We make lifting equipment for building sites and sell it from a catalogue to glazing contractors and hire firms.
They keep asking for a self-propelled vacuum lifter for window panes that one person can walk to the opening and work alone, and we have none.

1. Carry a 380 kg pane close in, and 100 kg at full reach.
2. At full reach, hold the pane at least 1.5 m ahead of the front wheels. Raise its centre to at least 2.9 m.
3. Take panes from a flat stack or an upright rack, turn them between portrait and landscape, and set them ahead or to either side. Allow at least 80 mm of powered sideways adjustment with the pane hanging.
4. Pass a doorway 900 mm wide and 2.0 m high, and fit a goods hoist 2.9 m deep.
5. Weigh no more than 800 kg ready for work.
6. Run on 24 V batteries with 1,200 W for travel, at 4 km/h or more on the level. Climb a 10% ramp empty. Charge from 110 V or 230 V.
7. Work outdoors on rough ground, with electrics to IP65.
8. Hold the pane to EN 13155, with at least twice its weight in hand. No single suction fault or loss of power may drop it, and one careless movement must not release it.
9. Warn and stop before the machine is overloaded or tips.
10. We plan 300 a year, at a works cost below €12,000 each.

We have a general fabrication and machine shop with sheet, tube and plate cutting, forming, welding, turning, milling and coating. Regular suppliers cover castings, forgings, mouldings, gears, hydraulics, electric drives, electronics and standard parts.

## Design

**What the pane does to the machine**

1. The full pane weighs 380 × 9.81 = 3.73 kN. With the boom level and drawn in, the cup faces stand 709 mm ahead of the front axle and 1,799 mm ahead of the boom pivot. That gives 2.64 kN m of tipping and 6.7 kN m at the pivot. At full reach, 100 kg at 1,909 mm tips with 1.9 kN m. A pane swung to the side stands 394 mm off the middle and twists the boom with 1.47 kN m.

2. I choose a boom on a counterweighted walk-behind chassis. A mast could fold under the door, but would still need a 1.5 m arm to reach forward. The boom pivots 1,100 mm up and 1,090 mm behind the front axle, so most of its closed length lies over the machine. Eight 30 mm steel slabs at the tail add about 2.1 kN m against tipping. A longer wheelbase would save steel but use up the hoist's depth. Each slab weighs about 24 kg, so it can be hung by hand.

**Reach without a long machine**

3. Three nested square tubes of 120, 100 and 80 mm, all with 5 mm walls, give 1,200 mm of extension. Round tubes would need keys against the swung pane's twist. At the middle tube's mouth the inner tube carries 3.73 kN × 0.73 m = 2.7 kN m, or 83 MPa in S355.

4. The first 600 mm is powered and the second is drawn by hand, in two steps. The works cost decides this, since a second powered stage needs another actuator and moving lead. Two needle-bearing rollers carry the hand stage. At 57° the 82 kg stage pulls 0.67 kN, so a damper inside the tube slows it. A 16 mm hardened pin locks it against (380 + 82) × 9.81 × sin 57° = 3.8 kN, at 80 MPa in bending.

5. Fourteen acetal pads guide the tubes, and shims take up the tubes' tolerance. The 6.8 kN reach actuator has 3.0 kN left over that 3.8 kN for friction and the middle tube.

**Lifting and tilting with stock actuators**

6. Two 10 kN screw actuators lift the boom. They hold without current and need no hydraulic unit. Their lever is 458 mm with the boom level and 262 mm at the top. The pane alone asks 7.3 kN of each when level and 7.9 kN at the top. With the boom's weight I estimate 9.1 kN.

7. The head must turn through 135°, from 45° back to 90° forward. An actuator straight on the 130 mm horn would have about 50 mm of lever at the ends and need some 30 kN. Rockers and links keep the lever useful, so I estimate 15 kN and choose a 16 kN actuator.

**Placing the pane**

8. Swing and rotation are settings rather than lifting motions, so they are done by hand with index pins, which also saves cost. The swing pin's lock sits at 80 mm radius and takes 1.47 / 0.08 = 18 kN from the pane alone with the head tilted down and the pane swung aside, hence a hardened 16 mm pin.

9. Powered side shift could sit in the head, but its mass would then hang at full reach. Instead the whole chassis slides 100 mm across the front body on two 40 mm bars, 270 mm apart. Even with all 1,100 kg on the front wheels, the bars carry 16.0 and 5.2 kN. At a friction of 0.15 that asks 3.2 kN of the 4.5 kN actuator, with the tiller turned so that the rear wheels roll sideways.

**Keeping hold of the glass**

10. Four 300 mm cups sit on two separate vacuum circuits, each feeding a diagonal pair. At 0.6 bar a cup sealed on 296 mm holds 4.1 kN. Each circuit has its own pump, check valve, tank and gauge. A warning with its own 9 V cell sounds if vacuum or supply fails.

11. A hand lever valve needs no current to stay at suck. A pull knob locks it, so release takes two hands. An electric valve would add a supply fault to guard against.

**Driving, and knowing when to stop**

12. A 24 V, 1,200 W transaxle drives the front wheels, where the load is. Foam-filled 16 in tyres can't go flat. The ramp asks about 187 N m with 3% rolling drag, against 170 N m continuous and 400 N m peak.

13. A tiller steers two close-set rear wheels. The steering post floats 3 mm against a 595 N spring. As the tail grows light, the spring lifts it off the post and opens a switch. At that moment 595 N × 1.23 m = 0.73 kN m still holds the tail down. Load pins under both lift actuators catch overload as well.

**Leads across moving joints**

14. A chain of 55 mm radius carries hoses and the tilt lead along the boom. Two 16 mm hoses with 440 mm of free length loop from column to valve. The reach, tilt and valve-switch leads are tied near the pivot, where they move least.

**Making 300 a year**

- Frames, boom cheeks and head: mostly laser-cut or flame-cut S355, welded in jigs. Nearly all the shapes are flat, so no casting patterns are needed.
- Column, tail, boom and yoke: sawn hollow section.
- Bush seats in welded parts: bored or reamed after welding, which would distort them.
- Hood, guards and battery box: S235 sheet, folded or rolled.
- Pins: most turned from tempered 42CrMo4, the boom's pivot from S355.
- Actuators, transaxle, wheels, cups, valve, controls and batteries: bought.

**Assembly and service**

1. Weld, bore and coat the frames; press in the bushes.
2. Fit pumps and tanks in the chassis, and transaxle and electrics to the front body; join the two with the guide bars.
3. Add post, tiller, wheels and support legs.
4. Fit gauges and elbows, join their hoses through the column's hand hole, and fit the control box.
5. Put damper and stop rod into the inner tube, nest the tubes, then slide in mouth pads and shims.
6. Pin the boom on, fit the lifts, and hang the slabs.
7. Add vacuum valve, head, yoke, hoses and cups.

Mouth pads are held by dowels under screwed keepers, so they can be changed from outside; the one under the outer tube's mouth needs the reach actuator taken off first. Four screws free the hood.

**Check against the brief**

1. Payload: to be tested. The lifts reach an estimated 9.1 of 10 kN and the tilt 15 of 16 kN; the heavier yoke in 8 adds about 0.3 and 0.6 kN. A swung pane asks 5.7 kN of each lift, and its twist could add 1.47 / 0.206 = 7.1 kN to one, past its 10 kN, so the pivot's share of the twist must be worked out before release.
2. Reach and height: met, at 1.70 m ahead of the tyres and 3.27 m, both with 100 kg. A 380 kg pane rises to 2.27 m.
3. Handling: missed for full panes from a low flat stack, met for the movements, with 90° of swing each way, eight rotation settings and 100 mm of shift. A swung pane clears the tyre by 34 mm only at full shift; centred, it stands 16 mm inside. With the cups turned down, a drawn-in boom holds the pane partly over the front wheels, so from a low flat stack it must reach further out and lift less than 380 kg. Full panes thus miss this need. Each 100 mm further out asks 0.37 kN m, or about 34 kg more tail, and 5 leaves only about 40 kg. Will the buyer take them from an upright rack only, or allow more than 800 kg for stronger lifts and a heavier tail?
4. Access: met. The machine is 820 mm wide, about 1.42 m high with the boom down, and 2.58 m long with it level. For doorways the cups must be set no further out than the third hole.
5. Mass: met as drawn, not yet shown for release. The parts add up to about 717 kg. The cups and bars that 8 asks for add 16 kg, and balancing them at full reach takes 16 × 1.9 / 1.1 = 28 kg of tail. That makes about 760 kg, so the first machine must be weighed.
6. Drive: speed met at 5.0 km/h (390°/s × 0.205 m). The ramp is met for short climbs on peak torque, at 198 of 400 N m with the 760 kg of 5; how long the motor stands that must be tested. The charger takes 110 to 230 V.
7. IP65: missed at the battery terminals, otherwise to be tested. The base covers alone can't keep the vacuum pumps to it, as their bay has open drain holes, so they and the vacuum switches are bought to IP65. So are the traction motor and brake, the valve's position switch and the control case's panel parts. The battery box has open holes too, so the batteries' terminals need sealed boots, which aren't in the model yet. Rough ground: to be tested, as there is 119 mm under the transaxle but neither axle can rock.
8. Holding: missed for wet glass, and for dry glass without a strap, otherwise to be tested. Upright, at a friction of 0.5, four cups hold 2.2 times the pane and one circuit alone 1.1 times. Wet glass will lower both, and below a friction of 0.45 one failed circuit drops the pane. On building sites EN 13155 asks each circuit alone to hold twice the pane, or a second hold such as a strap; the yoke has an eye for one, but the strap must still be drawn. The yoke needs eight such cups, which hold as much at 0.25; each crossbar has room for two, so with their holders and two more bars the extra four weigh about 16 kg, more than the 9 kg in hand at full reach, so the tail must grow heavier too. Where the new bars stand and how their hoses run must be worked out.
9. Overload: missed for a sideways lean, otherwise to be tested. The tail switch should act at about 451 kg drawn in and 109 kg fully out. That last margin is thin, and a slope may trip it early, so the slope allowed at full reach must be worked out and the tail made heavier to suit. It doesn't sense a sideways lean; the two support legs catch that, with rollers 20 mm off the floor when spread, but nothing makes anyone spread them. A tilt sensor in the control case reads the lean, so that the controller can warn and stop travel and raising first, with lowering left free, but the lean to stop at isn't worked out yet. Leg switches must bar high lifts until both are spread; their places and leads must be worked out too. A spread leg reaches about 640 mm off the middle, past a swung pane at 394 mm, so beside a wall one leg stays folded and only low lifts remain; how high they may go must be worked out.
10. Cost: not costed; shop hours and suppliers' prices at 300 a year must be added up against the €12,000 before release. The hand-drawn stage, hand swing and rotation, flat welded parts and stock actuators serve it.

**Next**

1. Draw the yoke, strap and tail that 8 asks for, the terminal boots of 7 and the leg switches of 9; the model below lacks them, and release waits for them, for the permitted lean and slope, for the pivot's share of the twist in 1, for the cost in 10 and for the buyer's answer to 3.
2. Balance the heavier yoke, then recheck lifts, tilt and mass.
3. Test the cups on wet glass and work out the permitted lean and slope, and the height allowed with a leg folded.

design.py (build123d, millimetres) builds the pieces and their assembly, and ends with product, the parts list, where each made piece names the folder of its shop programs. Its other words: bodies: what moves as one, the first standing still; joins: how the copies of a body hold; joints: a tree, each at 0 in the pose drawn; stops: copies that meet at the end of a range; loops: pins that close a linkage; followers: pushed along until they touch; rolls: how it runs on the floor; springs: their two ends; cables: drawn only; order: each copy with the way it comes from, and how far; show: about six seconds of the product at work; along: threaded on before the wire is fixed; slings: cloth or cord fast to two bodies; carries: the load of its use; yearly: how many are made in a year; spec: the ratings, loads, sizes and flows of such a product; drives: what moves each axis; tools: tool points with their payload. Part 1 of 5:

FILE: design.py
"""Self-propelled vacuum glazing robot, 380 kg, high lifter. The front is -y, the machine's left is +x."""

import functools
import math
from collections import namedtuple

from build123d import *


X, Y, Z = Vector(1, 0, 0), Vector(0, 1, 0), Vector(0, 0, 1)
BOTH = (-1, 1)  # right, left
CUT = Mode.SUBTRACT
PITCH = {3: 0.5, 4: 0.7, 5: 0.8, 6: 1, 8: 1.25, 10: 1.5, 12: 1.75, 16: 2, 20: 2.5}
CLEAR = {3: 3.4, 4: 4.5, 5: 5.5, 6: 6.6, 8: 9, 10: 11, 12: 13.5}
PIN_PLAY, END_PLAY = 0.3, 0.5  # pins in laser-cut lugs; along the head's pins
SHIM_T, FLANGE_T = 1, 2  # shim washers are picked from 0.1 to 2 mm to suit each welded fork; the bushes' flanges

# Wheels: 16 x 6.50-8 on four M12 bolts
AXLE_Z, WHEELBASE, FRONT_TRACK, REAR_TRACK = 205, 1230, 656, 240
TREAD_DEPTH, TREAD_PITCHES = 6, 30
RIM_R, RIM_HALF, RIM_DISC, WHEEL_PCD, WHEEL_PILOT = 102, 70, 4, 100, 60

# Front body
SIDE_X, SIDE_T = 219, 8
HOOD_Y, HOOD_Z, HOOD_R, HOOD_T, HOOD_HALF, HOOD_LOW = 165, 195, 318, 2, 230, 160
BOX_HALF, BOX_FRONT, BOX_REAR, BOX_LOW, BOX_TOP, BOX_T = 345, 245, 441, 284, 552, 3
HOOD_SCREW_X, TIE_W, TIE_LOW_Y = 60, 40, -128
TIE_TOP_Y, SEAL_T = BOX_FRONT - TIE_W / 2, 5  # the top tie is seam-welded to the box and roofs the electrics; the hood's edge presses 1.5 mm into a seal over it
BOX_Y, BOX_FRONT_T = (BOX_FRONT + BOX_REAR) / 2, 5  # the front wall is tapped, and spreads the inverter's heat
LID_T, LID_SKIRT = 2, 20
GUARD_R, GUARD_T, GUARD_W, GUARD_NOSE, GUARD_END = 250, 2.5, 164, 110, 42
GUARD_FLANGE_T, GUARD_SCREWS = 4, [(268, 50), (268, 70)]
BRACKET_X, BRACKET_Z, AXLE_BOLT_X, AXLE_BOLT_Y = 150, 240, 180, 40
MOTOR_Y, MOTOR_Z = -25, 325
BATTERY, BATTERY_PLAY = (306, 169, 211), 5  # foam on the walls takes up the room for the case's tolerance and the welds
BATTERY_X, BATTERY_Y = BOX_HALF - BOX_T - BATTERY_PLAY - BATTERY[0] / 2, BOX_REAR - BOX_T - BATTERY_PLAY - BATTERY[1] / 2
INVERTER_AT, CONTACTOR_AT, FUSE_AT, BRANCH_AT, BOX_HOLE = (-150, 430), (-40, 470), (120, 482), (120, 442), (25, 475)
INVERTER_HOLES = [(x, z) for x in (-56, 56) for z in (-62, 62)]
CONTACTOR_HOLES, FUSE_HOLES = [(-30, 0), (30, 0)], [(-45, 0), (45, 0)]

# Side shift
GUIDE_D, GUIDE_YS, SHIFT = 40, (130, 400), 50
GUIDE_BOSS_L, KEEL_X, KEEL_T = 40, 143, 12
SHIFT_Y, SHIFT_Z = 170, 320

# Actuators: closed length between the eyes, stroke
Frame = namedtuple("Frame", "rod screw tube motor eye")
EYE_D, EYE_W, LUG_T, LUG_H = 16, 26, 10, 40
LUG_X = EYE_W / 2 + 0.5
LOAD_FLAG_T, WELD_ROOM = 20, LUG_T + 2  # the load pins' flags clear a fillet as large as the lug is thick
LIGHT, HEAVY = Frame(rod=30, screw=20, tube=46, motor=68, eye=EYE_D), Frame(rod=35, screw=24, tube=52, motor=76, eye=20)  # to 10 kN; 16 kN
PISTON_L, CAP_L, ROD_OUT = 20, 12, 34
LIFT_CLOSED, LIFT_STROKE = 794, 600
REACH_CLOSED, REACH_STROKE = 840, 600
TILT_CLOSED, TILT_STROKE = 525, 350  # the linkage asks 528 to 873
SHIFT_CLOSED = SIDE_X + KEEL_X - 2 * LUG_H - SHIFT

# Chassis
FLOOR_Z, FLOOR_T, BASE_HALF, BASE_TOP, RIM_T = 150, 10, 230, 245, 8
BASE_FRONT, BASE_KNEE, BASE_REAR, BASE_REAR_X = 462, 772, 890, 122
BEAM_T, BEAM_HALF, BEAM_TOP, DECK_T, DECK_REAR = 12, 360, 262, 12, 560
SPINE_T, COVER_Z, COVER_T, DUCT_Z = 10, 235, 3, 195
DUCT_X, DUCT_ROWS, SPINE_DUCT_Y, HOSE_DUCT_Y = 19, (178, 212), 600, 870
FRONT_DUCT_D, REAR_DUCT_D, REAR_DUCT_Z, SPINE_DUCT_D, HOSE_DUCT_D = 60, 52, 192, 32, 14
DRAINS = [(0, 505), (0, 700), (-155, 770), (155, 770)]
POSTS = [(205, 748), (146, 574)]
TANK_X, TANK_Y, TANK_Z, TANK_L, TANK_FOOT = 104, 720, 192, 190, 108
TANK_PORTS = [(0, 19), (-16, -10), (16, -10)]  # check valve, pump switch and warning switch
PUMP_X, PUMP_Y, PUMP_FOOT = 187, 648, 74
PIVOT_Y, PIVOT_Z, PIVOT_D, LEAN = 1090, 1100, 30, 14
COLUMN_W, COLUMN_D, COLUMN_T, COLUMN_NECK = 100, 150, 6, 45
HAND_HOLE_D, HAND_HOLE_Z, HAND_SCREW_R = 90, -150, 54  # in the column's left wall
TAIL_W, TAIL_H, TAIL_T, TAIL_Z, TAIL_END = 100, 160, 5, 571, 1470
TAIL_TOP, TAIL_LOW = TAIL_Z + TAIL_H / 2, TAIL_Z - TAIL_H / 2
SLAB_T, SLABS, SLAB_X, WEIGHT_ROD_D, WEIGHT_RODS = 30, 4, 95, 24, [(955, 508), (1342, 560)]
GAUGE_X, GAUGE_Z, ELBOW_X, ELBOW_Z = 27, -192, 24, -140  # in the column's frame
CASE_X, CASE_Z, CASE, CASE_WALL, CASE_LID = -30, -460, (140, 380, 135), 3, 20
CASE_SCREWS = [(x, z) for x in (2, 52) for z in (-166, 166)]
CASE_DUCTS = [(27, 32), (27, -163)]
LOW_GLANDS, TOP_GLANDS = [(-42, 35), (0, 35), (42, 35), (-42, 80), (42, 80), (0, 80)], [(-45, 30), (12, 30), (42, 30), (42, 66)]
LID_SCREWS = [(x, y) for x in (-63, 63) for y in (-183, 183)]
DRIVERS, CONTROLLER_AT = [(-31, -106), (31, -106), (31, -26)], (-31, -26)  # both lifts; reach and side shift; tilt
TILT_SENSOR_AT, TILT_SENSOR_HOLES = (-30, 33), [(-25, 0), (25, 0)]  # it stands upright, and reads the machine's sideways lean
BOARD, BOARD_Z, BOARD_HOLES = (116, 100), 104, [(x, y) for x in (-53, 53) for y in (-45, 45)]
PLUGS = {"CONTROLLER": (-27, -44), "CIRCUIT A": (12, -44), "CIRCUIT B": (36, -44), "TILLER": (-43, -32), "FRONT": (-17, -32), "LOAD PIN": (-48, -20), "OVERLOAD": (-32, -20),
         "24V IN": (-14, -19), "PENDANT": (-40, 44), "STOP": (-22, 44), "SOUNDER": (-5, 44), "VALVE": (34, 45)}  # keyed sockets on the relay board
CHARGER_Z, CHARGER_HOLES = -330, [(0, -104), (0, 104)]
SWITCH_Z, SWITCH_FOOT_Z, SWITCH_FOOT_T, SWITCH_HOLES = 864, 796, 5, [(-20, 20), (20, 20)]

# Support legs
LEG_X, LEG_Y, LEG_Z, LEG_TILT, LEG, LEG_L = 290, 505, 200, 22, 50, 300  # spread, a roller stands 20 mm over the floor
LEG_PLATE_T, LEG_PLAY, LEG_LOCK_R, LEG_STOP_R, ROLLER_D, ROLLER_W = 10, 1.6, 42, 22, 100, 49.6

# Steering
Spring = namedtuple("Spring", "wire outer coils free fitted")
POST_D, POST_FOOT_D, POST_LOW, POST_TOP = 40, 60, 172, 800
HEAD_TUBE_D, HEAD_TUBE_OUT, THRUST_H, FLOAT = 70, 8, 13, 3  # the post's float works the overload switch
OVERLOAD_SPRING, CUP_WEB, CUP_SKIRT = Spring(wire=6, outer=58, coils=3, free=61, fitted=42), 6, 2  # 595 N; the shim under it sets the trip
SPRING_SEAT = TAIL_LOW - HEAD_TUBE_OUT - OVERLOAD_SPRING.fitted - SHIM_T
POST_SHOULDER = SPRING_SEAT - CUP_WEB - THRUST_H
HUB_BLOCK, HUB_BLOCK_H, TILLER_T = 70, 80, 8
HUB_BLOCK_Z = TAIL_TOP + HEAD_TUBE_OUT + FLOAT
STEER_STOP_X, STOP_D = 32, 25
GRIP_Y, GRIP_Z = 1775, 1028
TILLER_SCREWS = [(1575, 1010), (1600, 1036)]
STOP_BOX_AT, STOP_BOX_LEAN, STOP_BOX_HOLES = (1480, 895), 70, [(-38, 0), (38, 0)]  # the operator's stop button, on the tiller's left plate
HUB_IN, HUB_OUT, BEARING, HUB_COLLAR, AXLE_THREAD = -50, 25, (25, 52, 15), 6, 35
BALL_PCD, BALL_D, BEARING_LAND, BEARING_LIP = 39, 8, 33.6, 34  # 6205-2RS

# Boom, in its own frame: the pivot is the origin, forward is -y
BOOM_DROP, BOOM_LOW, BOOM_HIGH, BOOM_W, BOOM_T = 21, -23, 57, 155, 5
OUTER, MIDDLE, INNER = 120, 100, 80
OUTER_SPAN, MIDDLE_SPAN, INNER_SPAN = (-935, 105), (-1040, 95), (-1130, 85)
BOOM_TOP, COLLAR_L, COLLAR_T, CHEEK_T, FLAG_Y = BOOM_W + OUTER / 2, 100, 10, 12, -62
LIFT_X, LIFT_FOOT, LIFT_Y, BLOCK_T = 103, (505, BASE_TOP + LUG_H), -440, 30
BLOCK_END = LIFT_X - LUG_X - 1 + 60
REACH_Y, REACH_W = -150, BOOM_W - OUTER / 2 - LUG_H
PIVOT_BOSS_L = OUTER - 2 * (FLANGE_T + SHIM_T) - END_PLAY
COLLAR_PLAY = 1.2  # over the tube's nominal size, so that any tube within EN 10219 slides in for welding
PAD_L, PAD_T, PAD_SHIM, PAD_LEAD = 60, 4, 0.8, 1.2  # the shims come from 0.3 to 1.5 mm, and take up the tubes' tolerance and wear
PAD_HOLES, TAIL_HOLES = [(-16, 0), (16, 0)], [(x, y) for x in (-18, 18) for y in (-15, 15)]
PAD_GAP = (OUTER - MIDDLE) / 2 - BOOM_T
DOWEL_D, DOWEL_HOLE, DOWEL_L = 20, 20.2, COLLAR_T + BOOM_T + PAD_GAP - 0.5  # two take a mouth pad's 2.4 kN of drag at 18 MPa, or at 23 with the thickest shim
DOWEL_DRAW_M, DOWEL_DRAW_L = 5, 8
KEEPER_T, KEEPER_HOLES = 3, [(-34, 0), (34, 0)]  # the screws' heads stand beside the reach actuator
SEAM_W, SEAM_DEEP = 14, 2.5  # the tail pads straddle the tubes' inner weld bead, which lies in a side wall and is ground flush in the mouths
BOOM_ROLLER_D, BOOM_ROLLER_W, EAR_T = 50, 54, 6  # the inner boom rolls on one under the middle boom's mouth and one in its own tail
MOUTH_ROLLER, TAIL_ROLLER = (-1068, -(INNER + BOOM_ROLLER_D) / 2), (58, (MIDDLE - BOOM_ROLLER_D) / 2 - BOOM_T)
EAR_X, ROLLER_NOTCH = (BOOM_ROLLER_W + 1) / 2, TAIL_ROLLER[0] - BOOM_ROLLER_D / 2 - 1
NEEDLES, ROLLER_GRIPS = (16, 22, 20), (2 * (EAR_X + EAR_T) + 1, INNER + 0.6)  # HK 1620
OUTER_PAD_Y, MIDDLE_PAD_Y, MIDDLE_TAIL_Y, INNER_TAIL_Y = -900, -1006, 60, -15
LOCK_Y, HAND_STROKE = -966, 600
# A damper and a stop rod lie side by side in the inner boom, under its tail roller. On the steepest boom the 82 kg stage pulls 670 N and runs at 0.15 m/s: 0.9 J, 1.9 kN and 3.7 mm on a buffer
DAMPER_X, DAMPER_Z, DAMPER_D, DAMPER_ROD_D, DAMPER_EYE_W, DAMPER_STROKE = 17.5, -18, 28, 14, 14, 650
DAMPER_SLEEVES = (10, 45)  # right and left of its eye, on the head bolt
STOP_ROD_D, STOP_HOLE, STOP_BLOCK_T, BUFFER_D, BUFFER_L, ROD_THREAD = 12, 16, 20, 24, 20, 16
OVERRUN, BUFFER_ROOM = 1, 6  # the plunger's end holes come 1 mm before the buffers; drawn in, steel meets steel 6 mm on
DAMPER_PLATE_Y, DAMPER_PLATE_T, SINK_D = INNER_SPAN[1] + BUFFER_ROOM, 8, 18
STOP_ROD_L = HAND_STROKE + STOP_BLOCK_T + 2 * (BUFFER_L + OVERRUN)
SECTOR_X, SECTOR_T, VALVE_EAR_T = OUTER / 2 + 3, 6, 15
EYE_Y, EYE_Z, PIPE_X, PIPE_END, COUPLING_OUT = -365, 272, 24, -560, 22
VALVE_Y, VALVE_Z, VALVE_LOCK_R, VALVE_SCREWS = 68, BOOM_TOP + 21, 30, [(-40, -17), (40, -17)]
HOSE_D, HOSE_BORE, FERRULE_D, ELBOW_STAND, ELBOW_TAIL = 16, 8, 19, 24, 62  # the two hoses from column to valve, and their elbows
COLUMN_BEND, VALVE_BEND = 70, 45  # the valve's elbows point rearward, so that the hoses keep a wide loop under the raised boom
COLUMN_RUN, VALVE_RUN = 168, 128  # from each ferrule to its corner of the loop: 440 mm of free hose
CHAIN_X, CHAIN_W, CHAIN_H, CHAIN_R, CHAIN_PITCH, CHAIN_ENDS = 74, 40, 26, 55, 29, (-670, -765)
CHAIN_LOOP_Y = -30
TRAY_T, CHAIN_FOOT_T, CHAIN_SCREWS = 5, 5, (10, 28)
PENDANT_AT, PENDANT_HOLDER_T = (-129, 1150, 1128), 2

# Head: points are (y, z) in the boom's frame
HEAD_T, TILT_BACK, NOSE_R, NOSE_SLOPE = 10, 14, 41, 30
TILT_PIN, ROCKER_PIN, HEAD_BOLT = (-1330, 96), (-1270, 80), (-1080, BOOM_W + DAMPER_Z)
ANCHOR_PIN = (-604, 313)
HOOK_END = ANCHOR_PIN[0] + 28
HEAD_WEB_APRON, HEAD_WEB_STEP = 40, 4  # the web reaches below the tube; at the top it leaves a step for the weld, clear of the rockers
HEAD_WINDOW_R = INNER / 2 - BOOM_T + DAMPER_Z  # the window reaches down to the tube's floor, which drains through it
TILT_D, TILT_BOSS_D, TILT_BOSS_L = 30, 50, INNER - 2 * (FLANGE_T + SHIM_T) - END_PLAY
ROCKER_HUB_L = INNER - 2 * SHIM_T - END_PLAY
ROCKER_L, LINK_L, HORN = 240, 150, (-34, 126)  # 380 kg ask 11 to 14 kN of the actuator with the pane upright, 15 kN at the ends of its stroke, and 24 kN of the links
KNUCKLE_T, LINK_T, ROCKER_T = 40, 8, 8
LINK_X = KNUCKLE_T / 2 + 0.5
ROCKER_X = LINK_X + LINK_T + 0.5
SWING_Y, SWING_D, SWING_BLOCK, SWING_BLOCK_H, WASHER_T = -75, 25, 50, 96, 2  # swung, the cups stand 394 off the middle; the side shift puts the pane 34 outside the tyre
FORK_W, FORK_T, FORK_IN = 60, 20, SWING_BLOCK_H / 2 + WASHER_T
FORK_OUT = 2 * (FORK_IN + FORK_T) + END_PLAY
SWING_SHIMS = 4  # under the swing pin's nut; 1.4 to 5.2 mm of them are picked for arms of 21.3 to 19.4 as rolled, to leave the pin its end play
QUADRANT_T, QUADRANT_GAP, SWING_LOCK_R, LOCK_SLOT = 12, 1, 80, 3  # 380 kg, swung and tilted flat, put 20 kN and 340 MPa into the hardened lock pin
QUADRANT_Z = FORK_IN - QUADRANT_GAP - QUADRANT_T
SCREW_HEAD = 13  # of the M8 screws that stand as stops and keepers
SWING_STOPS = [(s * 82, (FORK_W + SCREW_HEAD) / 2) for s in BOTH]
PIN_FLATS, PIN_HEAD = {20: 27, 25: 32, 30: 36}, 8
KEEPER = {d: d / 2 + 9 for d in PIN_FLATS}  # a screw's head stands in a notch of each pin's head
HEAD_PINS = [(ANCHOR_PIN, 20, 180), (ROCKER_PIN, 20, 0), (TILT_PIN, TILT_D, 60)]  # place, diameter, the way to its keeper
Plunger = namedtuple("Plunger", "pin m thread pull")
PLUNGER, SWING_PLUNGER = Plunger(pin=10, m=16, thread=16, pull=10), Plunger(pin=16, m=24, thread=FORK_T, pull=14)
BOOM_PLUNGER = SWING_PLUNGER  # the same unit locks the hand-drawn stage
INDEX_W, INDEX_YS = BOOM_PLUNGER.pin + 0.3, [LOCK_Y + k * HAND_STROKE / 2 for k in range(3)]  # the boom lock's slots
LOCK_BOSS_D, LOCK_FLANGE_D, LOCK_FLANGE_T = 32, 38, 6  # the boss ends just inside the middle boom's wall, clear of the mouth pad's shim
LOCK_COLLAR_HOLE, LOCK_WALL_HOLE = LOCK_BOSS_D + 0.5, LOCK_BOSS_D + 2  # the collar locates the boss, and the tube's wall clears it

# Yoke, about the middle of the main tube
YOKE_Y, MAIN, MAIN_SPAN, BAR, BAR_L = -312, 45, (-640, 610), 40, 760
DISC_D, DISC_T, DISC_LOCK_R, FACE_T = 165, 10, 70, 15
FACE_Y = MAIN / 2 + DISC_T + WASHER_T
SPINDLE_D, SPINDLE_FLANGE, HOUSING_D, HOUSING_L = 40, 70, 60, 65
SPINDLE_END = FACE_Y + HOUSING_L + WASHER_T + END_PLAY
TAB_W, TAB_AT, TURN_STOP_R, TURN_STOP_AT = 11, 67.5, 90, -90  # a tab on the disc meets a screw in the face plate, so that the hoses can't wind up
SLEEVE, SLEEVE_L, HOLDER, HOLDER_L, SLEEVE_T, STEM_BLOCK, STEM_OUT = 50, 100, 45, 70, 2, 30, 24
BAR_Y, STEM_Z = -(SLEEVE + BAR) / 2, (HOLDER + STEM_BLOCK) / 2
BAR_STOP, MAIN_STOPS, MANIFOLD_Z, PORT_X = 366, (-625, 595), 50, 12.5
YOKE_EYE_Z, YOKE_EYE_L, YOKE_EYE_BAR = -131, 50, 10
YOKE_EYE_T = 20  # rated 750 kg in any direction: 380 kg across it ask 145 MPa of one leg alone, and both legs yield through at 27 kN
CUP_D, CUP_FACE, CUP_H = 300, -157, 35
BAR_SETTINGS = (330, -390)  # upper, lower
BAR_PITCH, CUP_PITCH, BAR_KNOB_Y, DOG_L, DOG_HOLE = 60, 46, 10, 5, 7.2  # each knob's dog enters a hole, and its shoulder clamps the tube
CUP_HOLES = [166 + k * CUP_PITCH for k in range(4)]
CUP_SETTINGS = ((-CUP_HOLES[1], CUP_HOLES[2]), (CUP_HOLES[2], -CUP_HOLES[3]))  # along each bar; the lower bar is the upper one turned over
STEM_D, STEM_GIVE, STEM_COLLAR, STEM_THREAD, CUP_JOINT_H = 20, 12, 6, 16, 20
STEM_NECK = CUP_FACE + CUP_H + CUP_JOINT_H - BAR_Y + HOLDER / 2  # the collar's front face, from the block's
STEM_SPRING = Spring(wire=2.2, outer=30, coils=3.5, free=40, fitted=-STEM_NECK - STEM_COLLAR)  # 31 to 64 N


def sin(degrees):
    return math.sin(math.radians(degrees))


def cos(degrees):
    return math.cos(math.radians(degrees))


def tan(degrees):
    return math.tan(math.radians(degrees))


def polar(radius, degrees, centre=(0, 0)):
    return centre[0] + radius * cos(degrees), centre[1] + radius * sin(degrees)


def aim(at, way, across=None):
    """A place whose z points along way."""
    return Location(Plane(origin=Vector(at), x_dir=across, z_dir=Vector(way)))


def side(x):
    """A flat piece stands lengthwise: its x, y are y, z, and its thickness runs from x toward +x."""
    return aim((x, 0, 0), X, Y)


def sides(inner, thickness):
    """Right and left place of a lengthwise plate whose inner face is at inner."""
    return [side(-inner - thickness), side(inner)]


def cross(y):
    """A flat piece stands across: its x, y are x, z, and its thickness runs from y toward -y."""
    return aim((0, y, 0), -Y, X)


def toward(x, a, b):
    """Origin at a, z toward b (both y, z), with x kept."""
    return aim((x, *a), (0, b[0] - a[0], b[1] - a[1]), X)


def point(place, *local):
    return tuple((place * Pos(*local)).position)


def way(place, direction):
    return tuple((place * Pos(direction)).position - place.position)


def outline(*corners):
    """A face through corners (u, v) or (u, v, radius)."""
    area = sum(a[0] * b[1] - b[0] * a[1] for a, b in zip(corners, corners[1:] + corners[:1]))
    corners = corners if area > 0 else corners[::-1]
    with BuildSketch() as sketch:
        Polygon(*[c[:2] for c in corners], align=None)
        for c in corners:
            if len(c) > 2 and c[2]:
                fillet(sketch.vertices().sort_by_distance((c[0], c[1], 0))[0], c[2])
    return sketch.sketch


def mirrored(*half):
    """An outline that is symmetric about u = 0, from its corners on the positive side."""
    return outline(*half, *[(-c[0], *c[1:]) for c in half[::-1] if c[0]])


def oblong(u0, u1, v0, v1, radius=0):
    return outline((u0, v0, radius), (u1, v0, radius), (u1, v1, radius), (u0, v1, radius))


def disc(d, at=(0, 0)):
    with BuildSketch() as sketch:
        with Locations(at):
            Circle(d / 2)
    return sketch.sketch


def lever(a, ra, b, rb):
    """Two round ends joined by their tangents."""
    heading = math.degrees(math.atan2(b[1] - a[1], b[0] - a[0]))
    spread = math.degrees(math.acos((ra - rb) / math.dist(a, b)))
    with BuildSketch() as sketch:
        with BuildLine():
            rear = ThreePointArc(polar(ra, heading + spread, a), polar(ra, heading + 180, a), polar(ra, heading - spread, a))
            front = ThreePointArc(polar(rb, heading - spread, b), polar(rb, heading, b), polar(rb, heading + spread, b))
            Line(rear @ 1, front @ 0)
            Line(front @ 1, rear @ 0)
        make_face()
    return sketch.sketch


def strip(t, *path):
    """Section of a bent sheet. The path is one face, with the inside radius at each corner; the metal lies to its left."""
    points = [Vector(*c[:2]) for c in path]
    runs = [(b - a).normalized() for a, b in zip(points, points[1:])]
    near, far = [], []
    for k, (p, c) in enumerate(zip(points, path)):
        a, b = runs[max(k - 1, 0)], runs[min(k, len(runs) - 1)]
        q = p + Z.cross(a + b) * (t / (1 + a.dot(b)))
        radius, left = (c[2] if len(c) > 2 else 0), a.cross(b).Z > 0
        near.append((p.X, p.Y, radius and radius + t * left))
        far.append((q.X, q.Y, radius and radius + t * (not left)))
    return outline(*near, *far[::-1])


def tube_section(w, h, wall, radius):
    with BuildSketch() as sketch:
        RectangleRounded(w, h, radius)
        RectangleRounded(w - 2 * wall, h - 2 * wall, radius - wall, mode=CUT)
    return sketch.sketch


def hexagon(across_flats):
    with BuildSketch() as sketch:
        RegularPolygon(across_flats / 2, 6, major_radius=False)
    return sketch.sketch


def raise_(sketch, low, high, place=Location(), mode=Mode.ADD):
    """Extrudes a sketch between two heights of its place."""
    extrude(place * Pos(0, 0, low) * sketch, high - low, dir=way(place, Z), mode=mode)


def turn(*profile, place=Location(), mode=Mode.ADD):
    """Revolves (radius, z) corners about the z of a place."""
    revolve(place * Rot(90, 0, 0) * outline(*profile), Axis(point(place, 0, 0, 0), way(place, Z)), mode=mode)


def rod(d, a, b, mode=Mode.ADD):
    run = Vector(b) - Vector(a)
    raise_(disc(d), 0, run.length, aim(a, run), mode)


def block(x0, x1, y0, y1, z0, z1, radius=0, mode=Mode.ADD):
    raise_(oblong(x0, x1, y0, y1, radius), z0, z1, mode=mode)


def holes(d, *centres, place=Location(), low=-1, high=60):
    for centre in centres:
        raise_(disc(d, centre), low, high, place, CUT)


def tapped(m, at, into, depth, pitch=None):
    """A blind thread, with the core hole and the drill's point beyond it."""
    pitch = pitch or PITCH[m]
    core, floor = (m - pitch) / 2, depth + 3 * pitch
    turn((0, 0), (m / 2, 0), (m / 2, depth), (core, depth), (core, floor), (0, floor + core * tan(31)), place=aim(at, into), mode=CUT)


def flat_plate(sketch, t, *drilled):
    """A cut plate with holes: each entry of drilled is (diameter, centre, centre, ...)."""
    with BuildPart() as plate:
        raise_(sketch, 0, t)
        for d, *centres in drilled:
            holes(d, *centres)
    return plate.part


@functools.cache
def ring(bore, outside, length, lead=0):
    """A sleeve on z = 0, with a lead-in at both mouths."""
    r = bore / 2
    mouths = [(r + lead, length), (r, length - lead), (r, lead), (r + lead, 0)] if lead else [(r, length), (r, 0)]
    with BuildPart() as sleeve:
        turn((outside / 2, 0), (outside / 2, length), *mouths)
    return sleeve.part


# Frames of the links, as they stand
COLUMN = Pos(0, PIVOT_Y, PIVOT_Z) * Rot(-LEAN, 0, 0)
BOOM = Pos(0, PIVOT_Y, PIVOT_Z) * Rot(BOOM_DROP, 0, 0)
TUBES = BOOM * Pos(0, 0, BOOM_W)
HEAD = BOOM * Pos(0, *TILT_PIN) * Rot(-TILT_BACK, 0, 0)
SWING = HEAD * Pos(0, SWING_Y, 0)
YOKE = HEAD * Pos(0, YOKE_Y, 0)
BARS = [YOKE * Pos(0, 0, z) * Rot(0, over, 0) for z, over in zip(BAR_SETTINGS, (0, 180))]
HOLDERS = [bar * Pos(x, BAR_Y, 0) for bar, pair in zip(BARS, CUP_SETTINGS) for x in pair]
CUPS = [holder * aim((0, CUP_FACE - BAR_Y, STEM_Z), Y, X) for holder in HOLDERS]
POST = Pos(0, WHEELBASE, 0)
GRIPS = Pos(0, GRIP_Y, GRIP_Z)
WHEELS = [aim((s * track / 2, y, AXLE_Z), s * X, Y) for track, y in ((FRONT_TRACK, 0), (REAR_TRACK, WHEELBASE)) for s in BOTH]
LEGS = [Pos(s * LEG_X, LEG_Y, LEG_Z) * Rot(0, s * LEG_TILT, 0) for s in BOTH]
CONTROL = COLUMN * Pos(CASE_X, 0, CASE_Z) * cross(-COLUMN_D / 2)
CHARGER = COLUMN * Pos(0, 0, CHARGER_Z) * side(COLUMN_W / 2)
VALVE = BOOM * Pos(0, VALVE_Y, VALVE_Z)
WALL = cross(BOX_FRONT)
TANKS = [Pos(s * TANK_X, TANK_Y, TANK_Z) for s in BOTH]
PUMPS = [Pos(s * PUMP_X, PUMP_Y, FLOOR_Z) for s in BOTH]
PAD_SIDES = [Rot(0, a, 0) for a in (0, 90, 180, 270)]  # top, left, bottom, right
MOUTH_SIDES, TAIL_SIDES = PAD_SIDES[:2] + PAD_SIDES[3:], PAD_SIDES[1:]  # of the inner boom; the rollers take the other two
COLUMN_HOSES = [COLUMN * aim((s * ELBOW_X, COLUMN_D / 2, ELBOW_Z), Y, (sin(20), 0, cos(20))) for s in BOTH]
VALVE_HOSES = [VALVE * aim((s * PIPE_X, 23, 0), Y, (sin(25), 0, -cos(25))) for s in BOTH]
STEM_ELBOWS = [holder * aim((0, HOLDER / 2 + STEM_OUT, STEM_Z), Y, (sin(a), 0, cos(a))) for holder, a in zip(HOLDERS, (50, 20, -85, -50))]


def column_face(z, depth):
    """y of the column's front (depth -1), middle (0) or rear face (1) at a height."""
    return PIVOT_Y - (PIVOT_Z - z) * tan(LEAN) + depth * COLUMN_D / 2 / cos(LEAN)


def tilt_linkage(back):
    """Horn pin and rod pin, in the boom's frame, with the head tilted back from the boom's line."""
    horn = point(Pos(0, *TILT_PIN) * Rot(-back, 0, 0), 0, *HORN)[1:]
    span = math.dist(ROCKER_PIN, horn)
    heading = math.degrees(math.atan2(horn[1] - ROCKER_PIN[1], horn[0] - ROCKER_PIN[0]))
    spread = math.degrees(math.acos((ROCKER_L**2 + span**2 - LINK_L**2) / (2 * ROCKER_L * span)))
    return horn, polar(ROCKER_L, heading - spread, ROCKER_PIN)


HORN_PIN, ROD_PIN = tilt_linkage(TILT_BACK)
LIFT_EYE = point(BOOM, 0, LIFT_Y, BOOM_W)[1:]
LIFT_LENGTH, TILT_LENGTH = math.dist(LIFT_FOOT, LIFT_EYE), math.dist(ANCHOR_PIN, ROD_PIN)
LIFTS = [toward(s * LIFT_X, LIFT_FOOT, LIFT_EYE) for s in BOTH]
TILT = BOOM * toward(0, ANCHOR_PIN, ROD_PIN)
REACH = BOOM * aim((0, REACH_Y, REACH_W), -Y, -X)
SHIFTER = aim((SIDE_X - LUG_H, SHIFT_Y, SHIFT_Z), -X, -Y)
ROCKER = BOOM * toward(0, ROCKER_PIN, ROD_PIN)
LINK = BOOM * toward(0, ROD_PIN, HORN_PIN)


# ---------------------------------------------------------------- front body


def make_side_plate():
    top, nose = HOOD_Z + HOOD_R, HOOD_Y - HOOD_R
    with BuildPart() as plate:
        raise_(outline((BOX_REAR, FLOOR_Z, 15), (BOX_REAR, BOX_LOW), (BOX_FRONT, BOX_LOW), (BOX_FRONT, top), (nose, top, HOOD_R), (nose, HOOD_LOW, 4), (60, HOOD_LOW),
            (80, FLOOR_Z)), 0, SIDE_T)
        raise_(lever((0, AXLE_Z - 3), 35, (0, 100), 35), 0, SIDE_T, mode=CUT)
        holes(GUIDE_D + PIN_PLAY, *[(y, AXLE_Z) for y in GUIDE_YS])
        holes(8, *[polar(r, a, (0, AXLE_Z)) for r, a in GUARD_SCREWS])
    return plate.part


def make_hood_tie():
    return flat_plate(oblong(-SIDE_X, SIDE_X, -TIE_W / 2, TIE_W / 2), SIDE_T, (6, *[(s * HOOD_SCREW_X, 0) for s in BOTH]))


def make_axle_bracket():
    return flat_plate(outline((BRACKET_X, -56, 8), (SIDE_X, -56), (SIDE_X, 56), (BRACKET_X, 56, 8)), 12, (10, *[(AXLE_BOLT_X, s * AXLE_BOLT_Y) for s in BOTH]))


def make_actuator_lug():
    with BuildPart() as lug:
        raise_(lever((0, 0), 18, (0, -LUG_H - 10), 29), 0, LUG_T)
        block(-40, 40, -LUG_H - 50, -LUG_H, 0, LUG_T, mode=CUT)
        holes(EYE_D + PIN_PLAY, (0, 0))
    return lug.part


def make_box_tray():
    half = (BOX_REAR - BOX_FRONT) / 2
    with BuildPart() as tray:
        raise_(strip(BOX_T, (-BOX_HALF, BOX_TOP - BOX_LOW), (-BOX_HALF, 0, 3), (BOX_HALF, 0, 3), (BOX_HALF, BOX_TOP - BOX_LOW)), BOX_T - half, half - BOX_FRONT_T, cross(0))
        holes(10, *[(s * 310, 15 - half) for s in BOTH])  # drain and vent
    return tray.part


def make_battery_stop():
    """Lies in front of the batteries and between them; the clamp's rod stands in it."""
    gap, front = BATTERY_X - BATTERY[0] / 2, -BATTERY[1] / 2
    return flat_plate(mirrored((280, front - 11, 4), (280, front, 4), (gap, front, 4), (gap, 60, 8)), 10, (8, (0, 0)))


def box_wall():
    return mirrored((BOX_HALF, BOX_LOW, 6), (BOX_HALF, BOX_TOP))


def wall_screws():
    """Inverter, contactor and fuses hang on the box's front wall, under the hood."""
    units = ((INVERTER_AT, INVERTER_HOLES), (CONTACTOR_AT, CONTACTOR_HOLES), (FUSE_AT, FUSE_HOLES), (BRANCH_AT, FUSE_HOLES))
    return [(at[0] + x, at[1] + z) for at, pattern in units for x, z in pattern]


def make_box_front():
    return flat_plate(box_wall(), BOX_FRONT_T, (5, *wall_screws()), (40, BOX_HOLE))


def make_box_rear():
    return flat_plate(box_wall(), BOX_T)


def make_box_lid():
    x, y = BOX_HALF + 2, (BOX_REAR - BOX_FRONT) / 2 + 2
    with BuildPart() as lid:
        raise_(strip(LID_T, (-x, -LID_SKIRT), (-x, 0, 2), (x, 0, 2), (x, -LID_SKIRT)), -y + 4, y - 4, cross(0))
        raise_(strip(LID_T, (-y, -LID_SKIRT), (-y, 0, 2), (y, 0, 2), (y, -LID_SKIRT)), -x + 4, x - 4, side(0))
    return lid.part


def make_battery_clamp():
    return flat_plate(oblong(-260, 260, -20, 20, 8), 8, (CLEAR[8], (0, 0)))


def make_hood():
    top, nose = HOOD_Z + HOOD_R, HOOD_Y - HOOD_R
    with BuildPart() as hood:
        raise_(strip(HOOD_T, (TIE_LOW_Y + TIE_W / 2, HOOD_LOW), (nose, HOOD_LOW, 3), (nose, top, HOOD_R), (BOX_FRONT - SEAL_T + 1.5, top)), -HOOD_HALF, HOOD_HALF, side(0))
        holes(CLEAR[6], *[(s * HOOD_SCREW_X, TIE_TOP_Y) for s in BOTH], low=top - 1, high=top + 5)
        holes(CLEAR[6], *[(s * HOOD_SCREW_X, TIE_LOW_Y) for s in BOTH], low=HOOD_LOW - 5, high=HOOD_LOW + 1)
    return hood.part


def make_mudguard():
    knee = GUARD_R * tan((90 - GUARD_END) / 2)
    end = polar(knee + 38, GUARD_END - 90, (knee, GUARD_R))
    with BuildPart() as guard:
        raise_(strip(GUARD_T, (-GUARD_NOSE, GUARD_R), (knee, GUARD_R, GUARD_R), end), -GUARD_W / 2, GUARD_W / 2, side(0))
        ends = guard.edges().filter_by(GeomType.LINE).filter_by(lambda e: abs(e.length - GUARD_T) < 0.01).sort_by(Axis.Y)
        fillet([*ends[:2], *ends[-2:]], 30)
    return guard.part


def make_mudguard_flange():
    screws = [polar(r, a) for r, a in GUARD_SCREWS]
    return flat_plate(outline((*polar(238, 44), 5), (*polar(283, 44), 8), (*polar(290, 60), 200), (*polar(283, 76), 8), (*polar(238, 76), 5), (*polar(246, 60), 200)),
        GUARD_FLANGE_T, (CLEAR[8], *screws))


def make_guide_bar():
    r, half = GUIDE_D / 2, SIDE_X + SIDE_T
    with BuildPart() as bar:
        turn((0, -half), (r - 1, -half), (r, 1 - half), (r, half - 1), (r - 1, half), (0, half))
        for s in BOTH:
            tapped(12, (0, 0, s * half), -s * Z, 26)
    return bar.part


# ---------------------------------------------------------------- chassis


def make_floor_plate():
    feet = [(s * x, y + e * reach) for x, y, reach in ((TANK_X, TANK_Y, TANK_FOOT), (PUMP_X, PUMP_Y, PUMP_FOOT)) for s in BOTH for e in BOTH]
    shape = mirrored((BASE_HALF, BASE_FRONT), (BASE_HALF, BASE_KNEE, 20), (BASE_REAR_X, BASE_REAR, 20), (70, BASE_REAR), (70, 940, 12))
    return flat_plate(shape, FLOOR_T, (6, *feet), (20, (0, column_face(FLOOR_Z, 0)), *DRAINS))  # column and bays drain through the large holes


def make_front_beam():
    low = FLOOR_Z - FLOOR_T
    return flat_plate(mirrored((BEAM_HALF, low, 10), (BEAM_HALF, BASE_TOP - 12, 10), (BASE_HALF + 30, BEAM_TOP, 20)), BEAM_T, (FRONT_DUCT_D, (0, DUCT_Z)))


def make_rear_beam():
    return flat_plate(mirrored((BASE_HALF - RIM_T, FLOOR_Z), (BASE_HALF - RIM_T, BASE_TOP - DECK_T)), SPINE_T, (REAR_DUCT_D, (0, REAR_DUCT_Z)))


def make_lift_deck():
    return flat_plate(mirrored((BASE_HALF - RIM_T, BASE_FRONT), (BASE_HALF - RIM_T, DECK_REAR)), DECK_T)


def make_base_rim():
    half = (BASE_TOP - FLOOR_Z) / 2
    with BuildPart() as rim:
        raise_(strip(RIM_T, (BASE_HALF, BASE_FRONT), (BASE_HALF, BASE_KNEE, 12), (BASE_REAR_X, BASE_REAR, 12), (COLUMN_W / 2 + SPINE_T, BASE_REAR)), -half, half)
    return rim.part


def make_spine():
    return flat_plate(oblong(DECK_REAR, BASE_REAR + 15, FLOOR_Z, COVER_Z), SPINE_T, (SPINE_DUCT_D, (SPINE_DUCT_Y, DUCT_Z)), (HOSE_DUCT_D, (HOSE_DUCT_Y, TANK_Z)))


def make_cover_post():
    with BuildPart() as post:
        raise_(disc(16), 0, COVER_Z - FLOOR_Z)
        tapped(6, (0, 0, COVER_Z - FLOOR_Z), -Z, 14)
        tapped(6, (0, 0, 0), Z, 14)  # either end may be up
    return post.part


def make_base_cover():
    edge, nose = BASE_HALF - RIM_T - 3, column_face(COVER_Z, -1) - 8
    shape = outline((0.5, DECK_REAR + 5), (edge, DECK_REAR + 5, 5), (edge, BASE_KNEE - 5, 10), (BASE_REAR_X - 5, BASE_REAR - RIM_T - 3, 10),
        (COLUMN_W / 2 + 7, BASE_REAR - RIM_T - 3), (COLUMN_W / 2 + 7, nose, 5), (0.5, nose))
    return flat_plate(shape, COVER_T, (CLEAR[6], *POSTS))


def keel(*ear):
    shape = outline((BASE_FRONT - BEAM_T, FLOOR_Z - 5), (BASE_FRONT - BEAM_T, BEAM_TOP - 5), *ear, (88, BEAM_TOP - 5, 30), (88, FLOOR_Z + 5, 30))
    return flat_plate(shape, KEEL_T, (60 + PIN_PLAY, *[(y, AXLE_Z) for y in GUIDE_YS]))


def make_left_keel():
    return keel()


def make_right_keel():
    return keel((SHIFT_Y + 55, BEAM_TOP - 5, 10), (SHIFT_Y + 34, SHIFT_Z + 33, 8), (SHIFT_Y - 34, SHIFT_Z + 33, 8), (SHIFT_Y - 45, BEAM_TOP - 5, 5))


def make_keel_tie():
    return flat_plate(oblong(-KEEL_X, KEEL_X, 200, 330), SIDE_T)


def make_guide_boss():
    return ring(GUIDE_D + 4, 60, GUIDE_BOSS_L, 1)


def on_column(y, z):
    """A point of the side view in the column's frame."""
    return point(COLUMN.inverse(), 0, y, z)[1:]


def duct_height(z):
    return on_column(column_face(z, -1), z)[1]


def switch_foot_screws():
    return [(s * 18, on_column(column_face(SWITCH_FOOT_Z, 1), SWITCH_FOOT_Z)[1] - 34) for s in BOTH]


def hand_screws():
    return [polar(HAND_SCREW_R, 45 + 90 * k) for k in range(4)]


def make_column():
    front, rear = cross(-COLUMN_D / 2), cross(COLUMN_D / 2)
    wall = dict(low=-COLUMN_T - 1, high=COLUMN_T + 1)
    with BuildPart() as column:
        raise_(tube_section(COLUMN_W, COLUMN_D, COLUMN_T, 10), -1050, -COLUMN_NECK)
        raise_(oblong(-100, 100, 600, 1200), 0, FLOOR_Z, COLUMN.inverse(), CUT)
        holes(WEIGHT_ROD_D + 0.5, on_column(*WEIGHT_RODS[0]), place=side(0), low=-60)
        holes(5, *[(y, CHARGER_Z + z) for y, z in CHARGER_HOLES], place=side(COLUMN_W / 2), **wall)
        holes(6, *[(CASE_X + x, CASE_Z + z) for x, z in CASE_SCREWS], place=front, **wall)
        holes(32, *[(CASE_X + x, CASE_Z + z) for x, z in CASE_DUCTS], place=front, **wall)
        holes(25, *[(s * DUCT_X, duct_height(z)) for s in BOTH for z in DUCT_ROWS], place=front, **wall)
        holes(HOSE_DUCT_D, on_column(HOSE_DUCT_Y, TANK_Z), place=side(0), low=-60)
        holes(10, *[(s * GAUGE_X, GAUGE_Z) for s in BOTH], place=rear, **wall)  # M10 x 1
        holes(16, *[(s * ELBOW_X, ELBOW_Z) for s in BOTH], place=rear, **wall)  # M16 x 1.5
        holes(6, *switch_foot_screws(), place=rear, **wall)
        holes(HAND_HOLE_D, (0, 0), place=side(COLUMN_W / 2) * Pos(0, HAND_HOLE_Z), **wall)
        holes(5, *hand_screws(), place=side(COLUMN_W / 2) * Pos(0, HAND_HOLE_Z), **wall)
    return column.part


def make_column_cover():
    """Shuts the hand hole, through which the hoses are joined to the elbows and gauges."""
    return flat_plate(disc(2 * HAND_SCREW_R + 13), COVER_T, (CLEAR[5], *hand_screws()))


def make_column_cheek():
    r = COLUMN_D / 2 - COLUMN_T
    with BuildPart() as cheek:
        raise_(disc(2 * r), 0, COLUMN_T)
        block(-r, r, -r, 0, 0, COLUMN_T, mode=CUT)
        block(-r, r, -COLUMN_NECK, 0, 0, COLUMN_T)
        holes(56 + PIN_PLAY, (0, 0))
    return cheek.part


def make_column_cap():
    r = COLUMN_D / 2
    with BuildPart() as cap:
        raise_(disc(2 * r), -COLUMN_W / 2, COLUMN_W / 2)
        raise_(disc(2 * (r - COLUMN_T)), -COLUMN_W / 2, COLUMN_W / 2, mode=CUT)
        block(-r, r, -r, 0, -COLUMN_W / 2, COLUMN_W / 2, mode=CUT)
        for s in BOTH:
            block(s * r, s * (r - COLUMN_T), -COLUMN_NECK, 0, -COLUMN_W / 2, COLUMN_W / 2)
    return cap.part


def make_pivot_boss():
    return ring(PIVOT_D + 4, 56, PIVOT_BOSS_L, 1)


def make_tail():
    with BuildPart() as tail:
        raise_(tube_section(TAIL_W, TAIL_H, TAIL_T, 10), 0, 500, cross(TAIL_END - WHEELBASE))
        raise_(oblong(-100, 100, -200, COLUMN_D / 2), -800, -200, Pos(0, -WHEELBASE, -TAIL_Z) * COLUMN, CUT)
        holes(HEAD_TUBE_D + 0.4, (0, 0), low=-TAIL_H, high=TAIL_H)
        holes(WEIGHT_ROD_D + 0.5, (WEIGHT_RODS[1][0] - WHEELBASE, WEIGHT_RODS[1][1] - TAIL_Z), place=side(0), low=-60)
    return tail.part


def make_tail_plate():
    half, eye = TAIL_W / 2, TAIL_H / 2 + 27
    with BuildPart() as plate:
        raise_(mirrored((half, -TAIL_H / 2, 10), (half, eye)), 0, 10)
        raise_(disc(TAIL_W, (0, eye)), 0, 10)
        holes(52, (0, eye))
    return plate.part


def make_head_tube():
    r, seat, length = HEAD_TUBE_D / 2, POST_D / 2 + 2, TAIL_H + 2 * HEAD_TUBE_OUT
    with BuildPart() as tube:
        turn((seat + 1, 0), (r, 0), (r, length), (seat + 1, length), (seat, length - 1), (seat, 1))
    return tube.part


def make_steering_stop():
    with BuildPart() as stop:
        raise_(disc(STOP_D), 0, 30)
    return stop.part


def make_switch_bracket():
    """The slots in its foot set the switch to the post."""
    knee, back = (column_face(SWITCH_FOOT_Z, 1), SWITCH_FOOT_Z), WHEELBASE - 15
    foot = polar(52, 270 - LEAN, knee)
    with BuildPart() as bracket:
        raise_(strip(SWITCH_FOOT_T, (back - SWITCH_FOOT_T, SWITCH_Z + 42), (back - SWITCH_FOOT_T, SWITCH_FOOT_Z, 6), (*knee, 6), foot), -31, 31, side(0))
        for x, z in switch_foot_screws():
            raise_(lever((x, z - 4), CLEAR[6] / 2, (x, z + 4), CLEAR[6] / 2), -SWITCH_FOOT_T - 1, 1, COLUMN * cross(COLUMN_D / 2), CUT)
        holes(5, *[(x, SWITCH_Z + z) for x, z in SWITCH_HOLES], place=cross(back), high=SWITCH_FOOT_T + 1)
    return bracket.part

def make_counterweight():
    with BuildPart() as slab:
        raise_(outline((917, 637, 12), (1465, 637, 25), (1465, TAIL_LOW, 10), (982, TAIL_LOW, 195), (982, 275, 8), (888, 275, 8)), 0, SLAB_T)
        raise_(lever((1105, 590), 19, (1205, 590), 19), 0, SLAB_T, mode=CUT)
        holes(WEIGHT_ROD_D + 1, *WEIGHT_RODS)
    return slab.part


def make_weight_rod():
    half = SLAB_X + SLABS * SLAB_T - 3
    with BuildPart() as bar:
        raise_(disc(WEIGHT_ROD_D), -half, half)
        for s in BOTH:
            tapped(12, (0, 0, s * half), -s * Z, 26)
    return bar.part


def make_weight_spacer():
    return ring(25, 35, SLAB_X - TAIL_W / 2)


def driver_screws():
    return [(x, z + e * 32) for x, z in DRIVERS + [CONTROLLER_AT] for e in BOTH] + [(TILT_SENSOR_AT[0] + x, TILT_SENSOR_AT[1] + z) for x, z in TILT_SENSOR_HOLES]


def make_mounting_plate():
    spacers = [(x, BOARD_Z + y) for x, y in BOARD_HOLES]
    return flat_plate(mirrored((52, -184), (64, -172), (64, 172), (52, 184)), 4, (CLEAR[6], *CASE_SCREWS), (32, *CASE_DUCTS), (3, *driver_screws(), *spacers))


def make_relay_board():
    return flat_plate(oblong(-BOARD[0] / 2, BOARD[0] / 2, -BOARD[1] / 2, BOARD[1] / 2), 1.6, (3.2, *BOARD_HOLES))


def make_leg_plate():
    """x points outward. The leg is pinned folded or spread; a spring pin in the slot stops it."""
    with BuildPart() as plate:
        raise_(outline((-30, BASE_FRONT - LEG_Y), (59, BASE_FRONT - LEG_Y), (59, 59, 45), (-30, 59, 10)), 0, LEG_PLATE_T)
        holes(EYE_D + PIN_PLAY, (0, 0))
        holes(12 + PIN_PLAY, (LEG_LOCK_R, 0), (0, LEG_LOCK_R))
        with BuildSketch():
            with BuildLine() as path:
                CenterArc((0, 0), LEG_STOP_R, 0, 90)
            SlotArc(path.wire(), 10.4)
        extrude(amount=LEG_PLATE_T, mode=CUT)
    return plate.part


def make_support_leg():
    with BuildPart() as leg:
        raise_(tube_section(LEG, LEG, 4, 8), 0, LEG_L + LEG / 2, cross(LEG_L))
        holes(EYE_D + 0.2, (0, 0), low=-LEG)
        holes(12.2, (0, LEG_LOCK_R), low=-LEG)
        holes(10, (0, LEG_STOP_R), low=-LEG)
    return leg.part


def make_leg_end():
    return flat_plate(oblong(-LEG / 2, LEG / 2, -LEG / 2, LEG / 2, 8), 12, (12, (0, 0)))


def make_roller():
    r = ROLLER_D / 2
    with BuildPart() as roller:
        turn((8.65, 0), (r - 4, 0), (r, 4), (r, ROLLER_W - 4), (r - 4, ROLLER_W), (8.65, ROLLER_W), (8.15, ROLLER_W - 0.5), (8.15, 0.5))
    return roller.part


# ---------------------------------------------------------------- steering


def make_steering_post():
    foot, r, top = POST_FOOT_D / 2, POST_D / 2 - 0.02, HUB_BLOCK_Z + HUB_BLOCK_H + 4
    with BuildPart() as post:
        turn((0, POST_LOW), (foot - 2, POST_LOW), (foot, POST_LOW + 2), (foot, POST_SHOULDER), (r, POST_SHOULDER), (r, top - 1), (r - 1, top), (10, top), (10, POST_TOP - 1),
            (9, POST_TOP), (0, POST_TOP))
        holes(32.2, (0, AXLE_Z), place=side(0), low=-60)
        holes(12.2, (0, HUB_BLOCK_Z + HUB_BLOCK_H / 2), place=side(0), low=-60)
    return post.part


def make_thrust_cup():
    """Seats and shrouds the thrust bearing, and holds the overload spring. It bears the tail until the load on the post falls under the spring's force."""
    r, seat, bore, low, top = HEAD_TUBE_D / 2 + 2, POST_FOOT_D / 2 + 0.1, POST_D / 2 + 0.2, POST_SHOULDER - CUP_SKIRT, TAIL_LOW - HEAD_TUBE_OUT
    web, step = SPRING_SEAT - CUP_WEB, POST_SHOULDER + THRUST_H / 2 + 1
    with BuildPart() as cup:
        turn((seat + 1.1, low), (r, low), (r, top), (seat + 0.5, top), (seat, top - 0.5), (seat, SPRING_SEAT), (bore, SPRING_SEAT), (bore, web), (seat, web), (seat, step),
             (seat + 0.6, step - 0.6), (seat + 0.6, low + 0.5))
    return cup.part


def coil_spring(spring):
    return ring(spring.outer - 2 * spring.wire, spring.outer, spring.fitted)


def make_overload_spring():
    return coil_spring(OVERLOAD_SPRING)


def thread_end(m, z, length, pitch=None):
    """Corners of a male thread that stands on a shoulder at z: relief, thread, chamfer."""
    pitch = pitch or PITCH[m]
    r, root = m / 2, round(m / 2 - 0.75 * pitch, 1)
    return [(root, z), (root, z + 2 * pitch), (r, z + 2 * pitch), (r, z + length - r + root), (root, z + length)]


def make_rear_axle():
    seat, shoulder, end = BEARING[0] / 2, REAR_TRACK / 2 + HUB_IN, REAR_TRACK / 2 + HUB_OUT - 0.5
    half = [(16, shoulder), (seat, shoulder), (seat, end - 0.5), (seat - 0.5, end), *thread_end(20, end, AXLE_THREAD), (0, end + AXLE_THREAD)]
    with BuildPart() as axle:
        turn(*half, *[(r, -z) for r, z in half[::-1]])
    return axle.part


def wheel_holes():
    return [polar(WHEEL_PCD / 2, 45 + 90 * k) for k in range(4)]


def make_rear_hub():
    seat, width, pilot = BEARING[1] / 2 - 0.012, BEARING[2], WHEEL_PILOT / 2 - 0.1  # N7 seats: the outer rings turn under the load
    with BuildPart() as hub:
        turn((seat + 0.5, HUB_IN), (32, HUB_IN), (33, HUB_IN + 1), (33, -14), (62, -14), (62, 0), (pilot, 0), (pilot, HUB_OUT - 1), (pilot - 1, HUB_OUT), (seat + 0.5, HUB_OUT),
             (seat, HUB_OUT - 0.5), (seat, HUB_OUT - width), (23, HUB_OUT - width), (23, HUB_IN + width), (seat, HUB_IN + width), (seat, HUB_IN + 0.5))
        holes(12, *wheel_holes(), low=-15)
    return hub.part


def make_hub_spacer():
    return ring(26, 32, HUB_OUT - HUB_IN - 2 * BEARING[2])


def make_hub_collar():
    """Covers the thread's relief, and carries the nut's force into the inner ring."""
    return ring(21, 32, HUB_COLLAR)


def make_tiller_hub():
    half = HUB_BLOCK / 2
    with BuildPart() as hub:
        block(-half, half, -half, half, 0, HUB_BLOCK_H)
        holes(POST_D + 0.1, (0, 0), high=HUB_BLOCK_H)
        holes(12.2, (0, HUB_BLOCK_H / 2), place=side(0), low=-60)
    return hub.part


def make_tiller_plate():
    low, front = HUB_BLOCK_Z + 5, WHEELBASE - 25
    shape = outline((front, low, 5), (1400, low, 150), (1500, 820, 200), (1545, 950, 60), (1620, 985, 20), (1620, 1060, 15), (1540, 1060, 90), (1450, 950, 150), (1395, 770, 70),
        (front, 755, 10))
    box = [polar(x, STOP_BOX_LEAN, STOP_BOX_AT) for x, _ in STOP_BOX_HOLES]
    return flat_plate(shape, TILLER_T, (CLEAR[8], *TILLER_SCREWS), (12 + PIN_PLAY, (WHEELBASE, HUB_BLOCK_Z + HUB_BLOCK_H / 2)), (5, *box))


def make_tiller_tie():
    return flat_plate(oblong(-HUB_BLOCK / 2, HUB_BLOCK / 2, -100, 100), TILLER_T)


# ---------------------------------------------------------------- boom


def pad_holes(d, size, middle, pattern=PAD_HOLES, faces=PAD_SIDES):
    """The holes for the pads' screws or dowels, through a square tube's walls."""
    for face in faces:
        holes(d, *[(x, middle + y) for x, y in pattern], place=face, low=size / 2 - COLLAR_T - 1, high=size / 2 + 1)


def boom_tube(size, front, rear, wall=BOOM_T, radius=10):
    raise_(tube_section(size, size, wall, radius), 0, rear - front, cross(rear))


def make_outer_boom():
    with BuildPart() as tube:
        boom_tube(OUTER, *OUTER_SPAN)
        pad_holes(DOWEL_HOLE, OUTER, OUTER_PAD_Y)
        holes(5, *[(x, VALVE_Y + y) for x, y in VALVE_SCREWS], low=0, high=OUTER)
    return tube.part
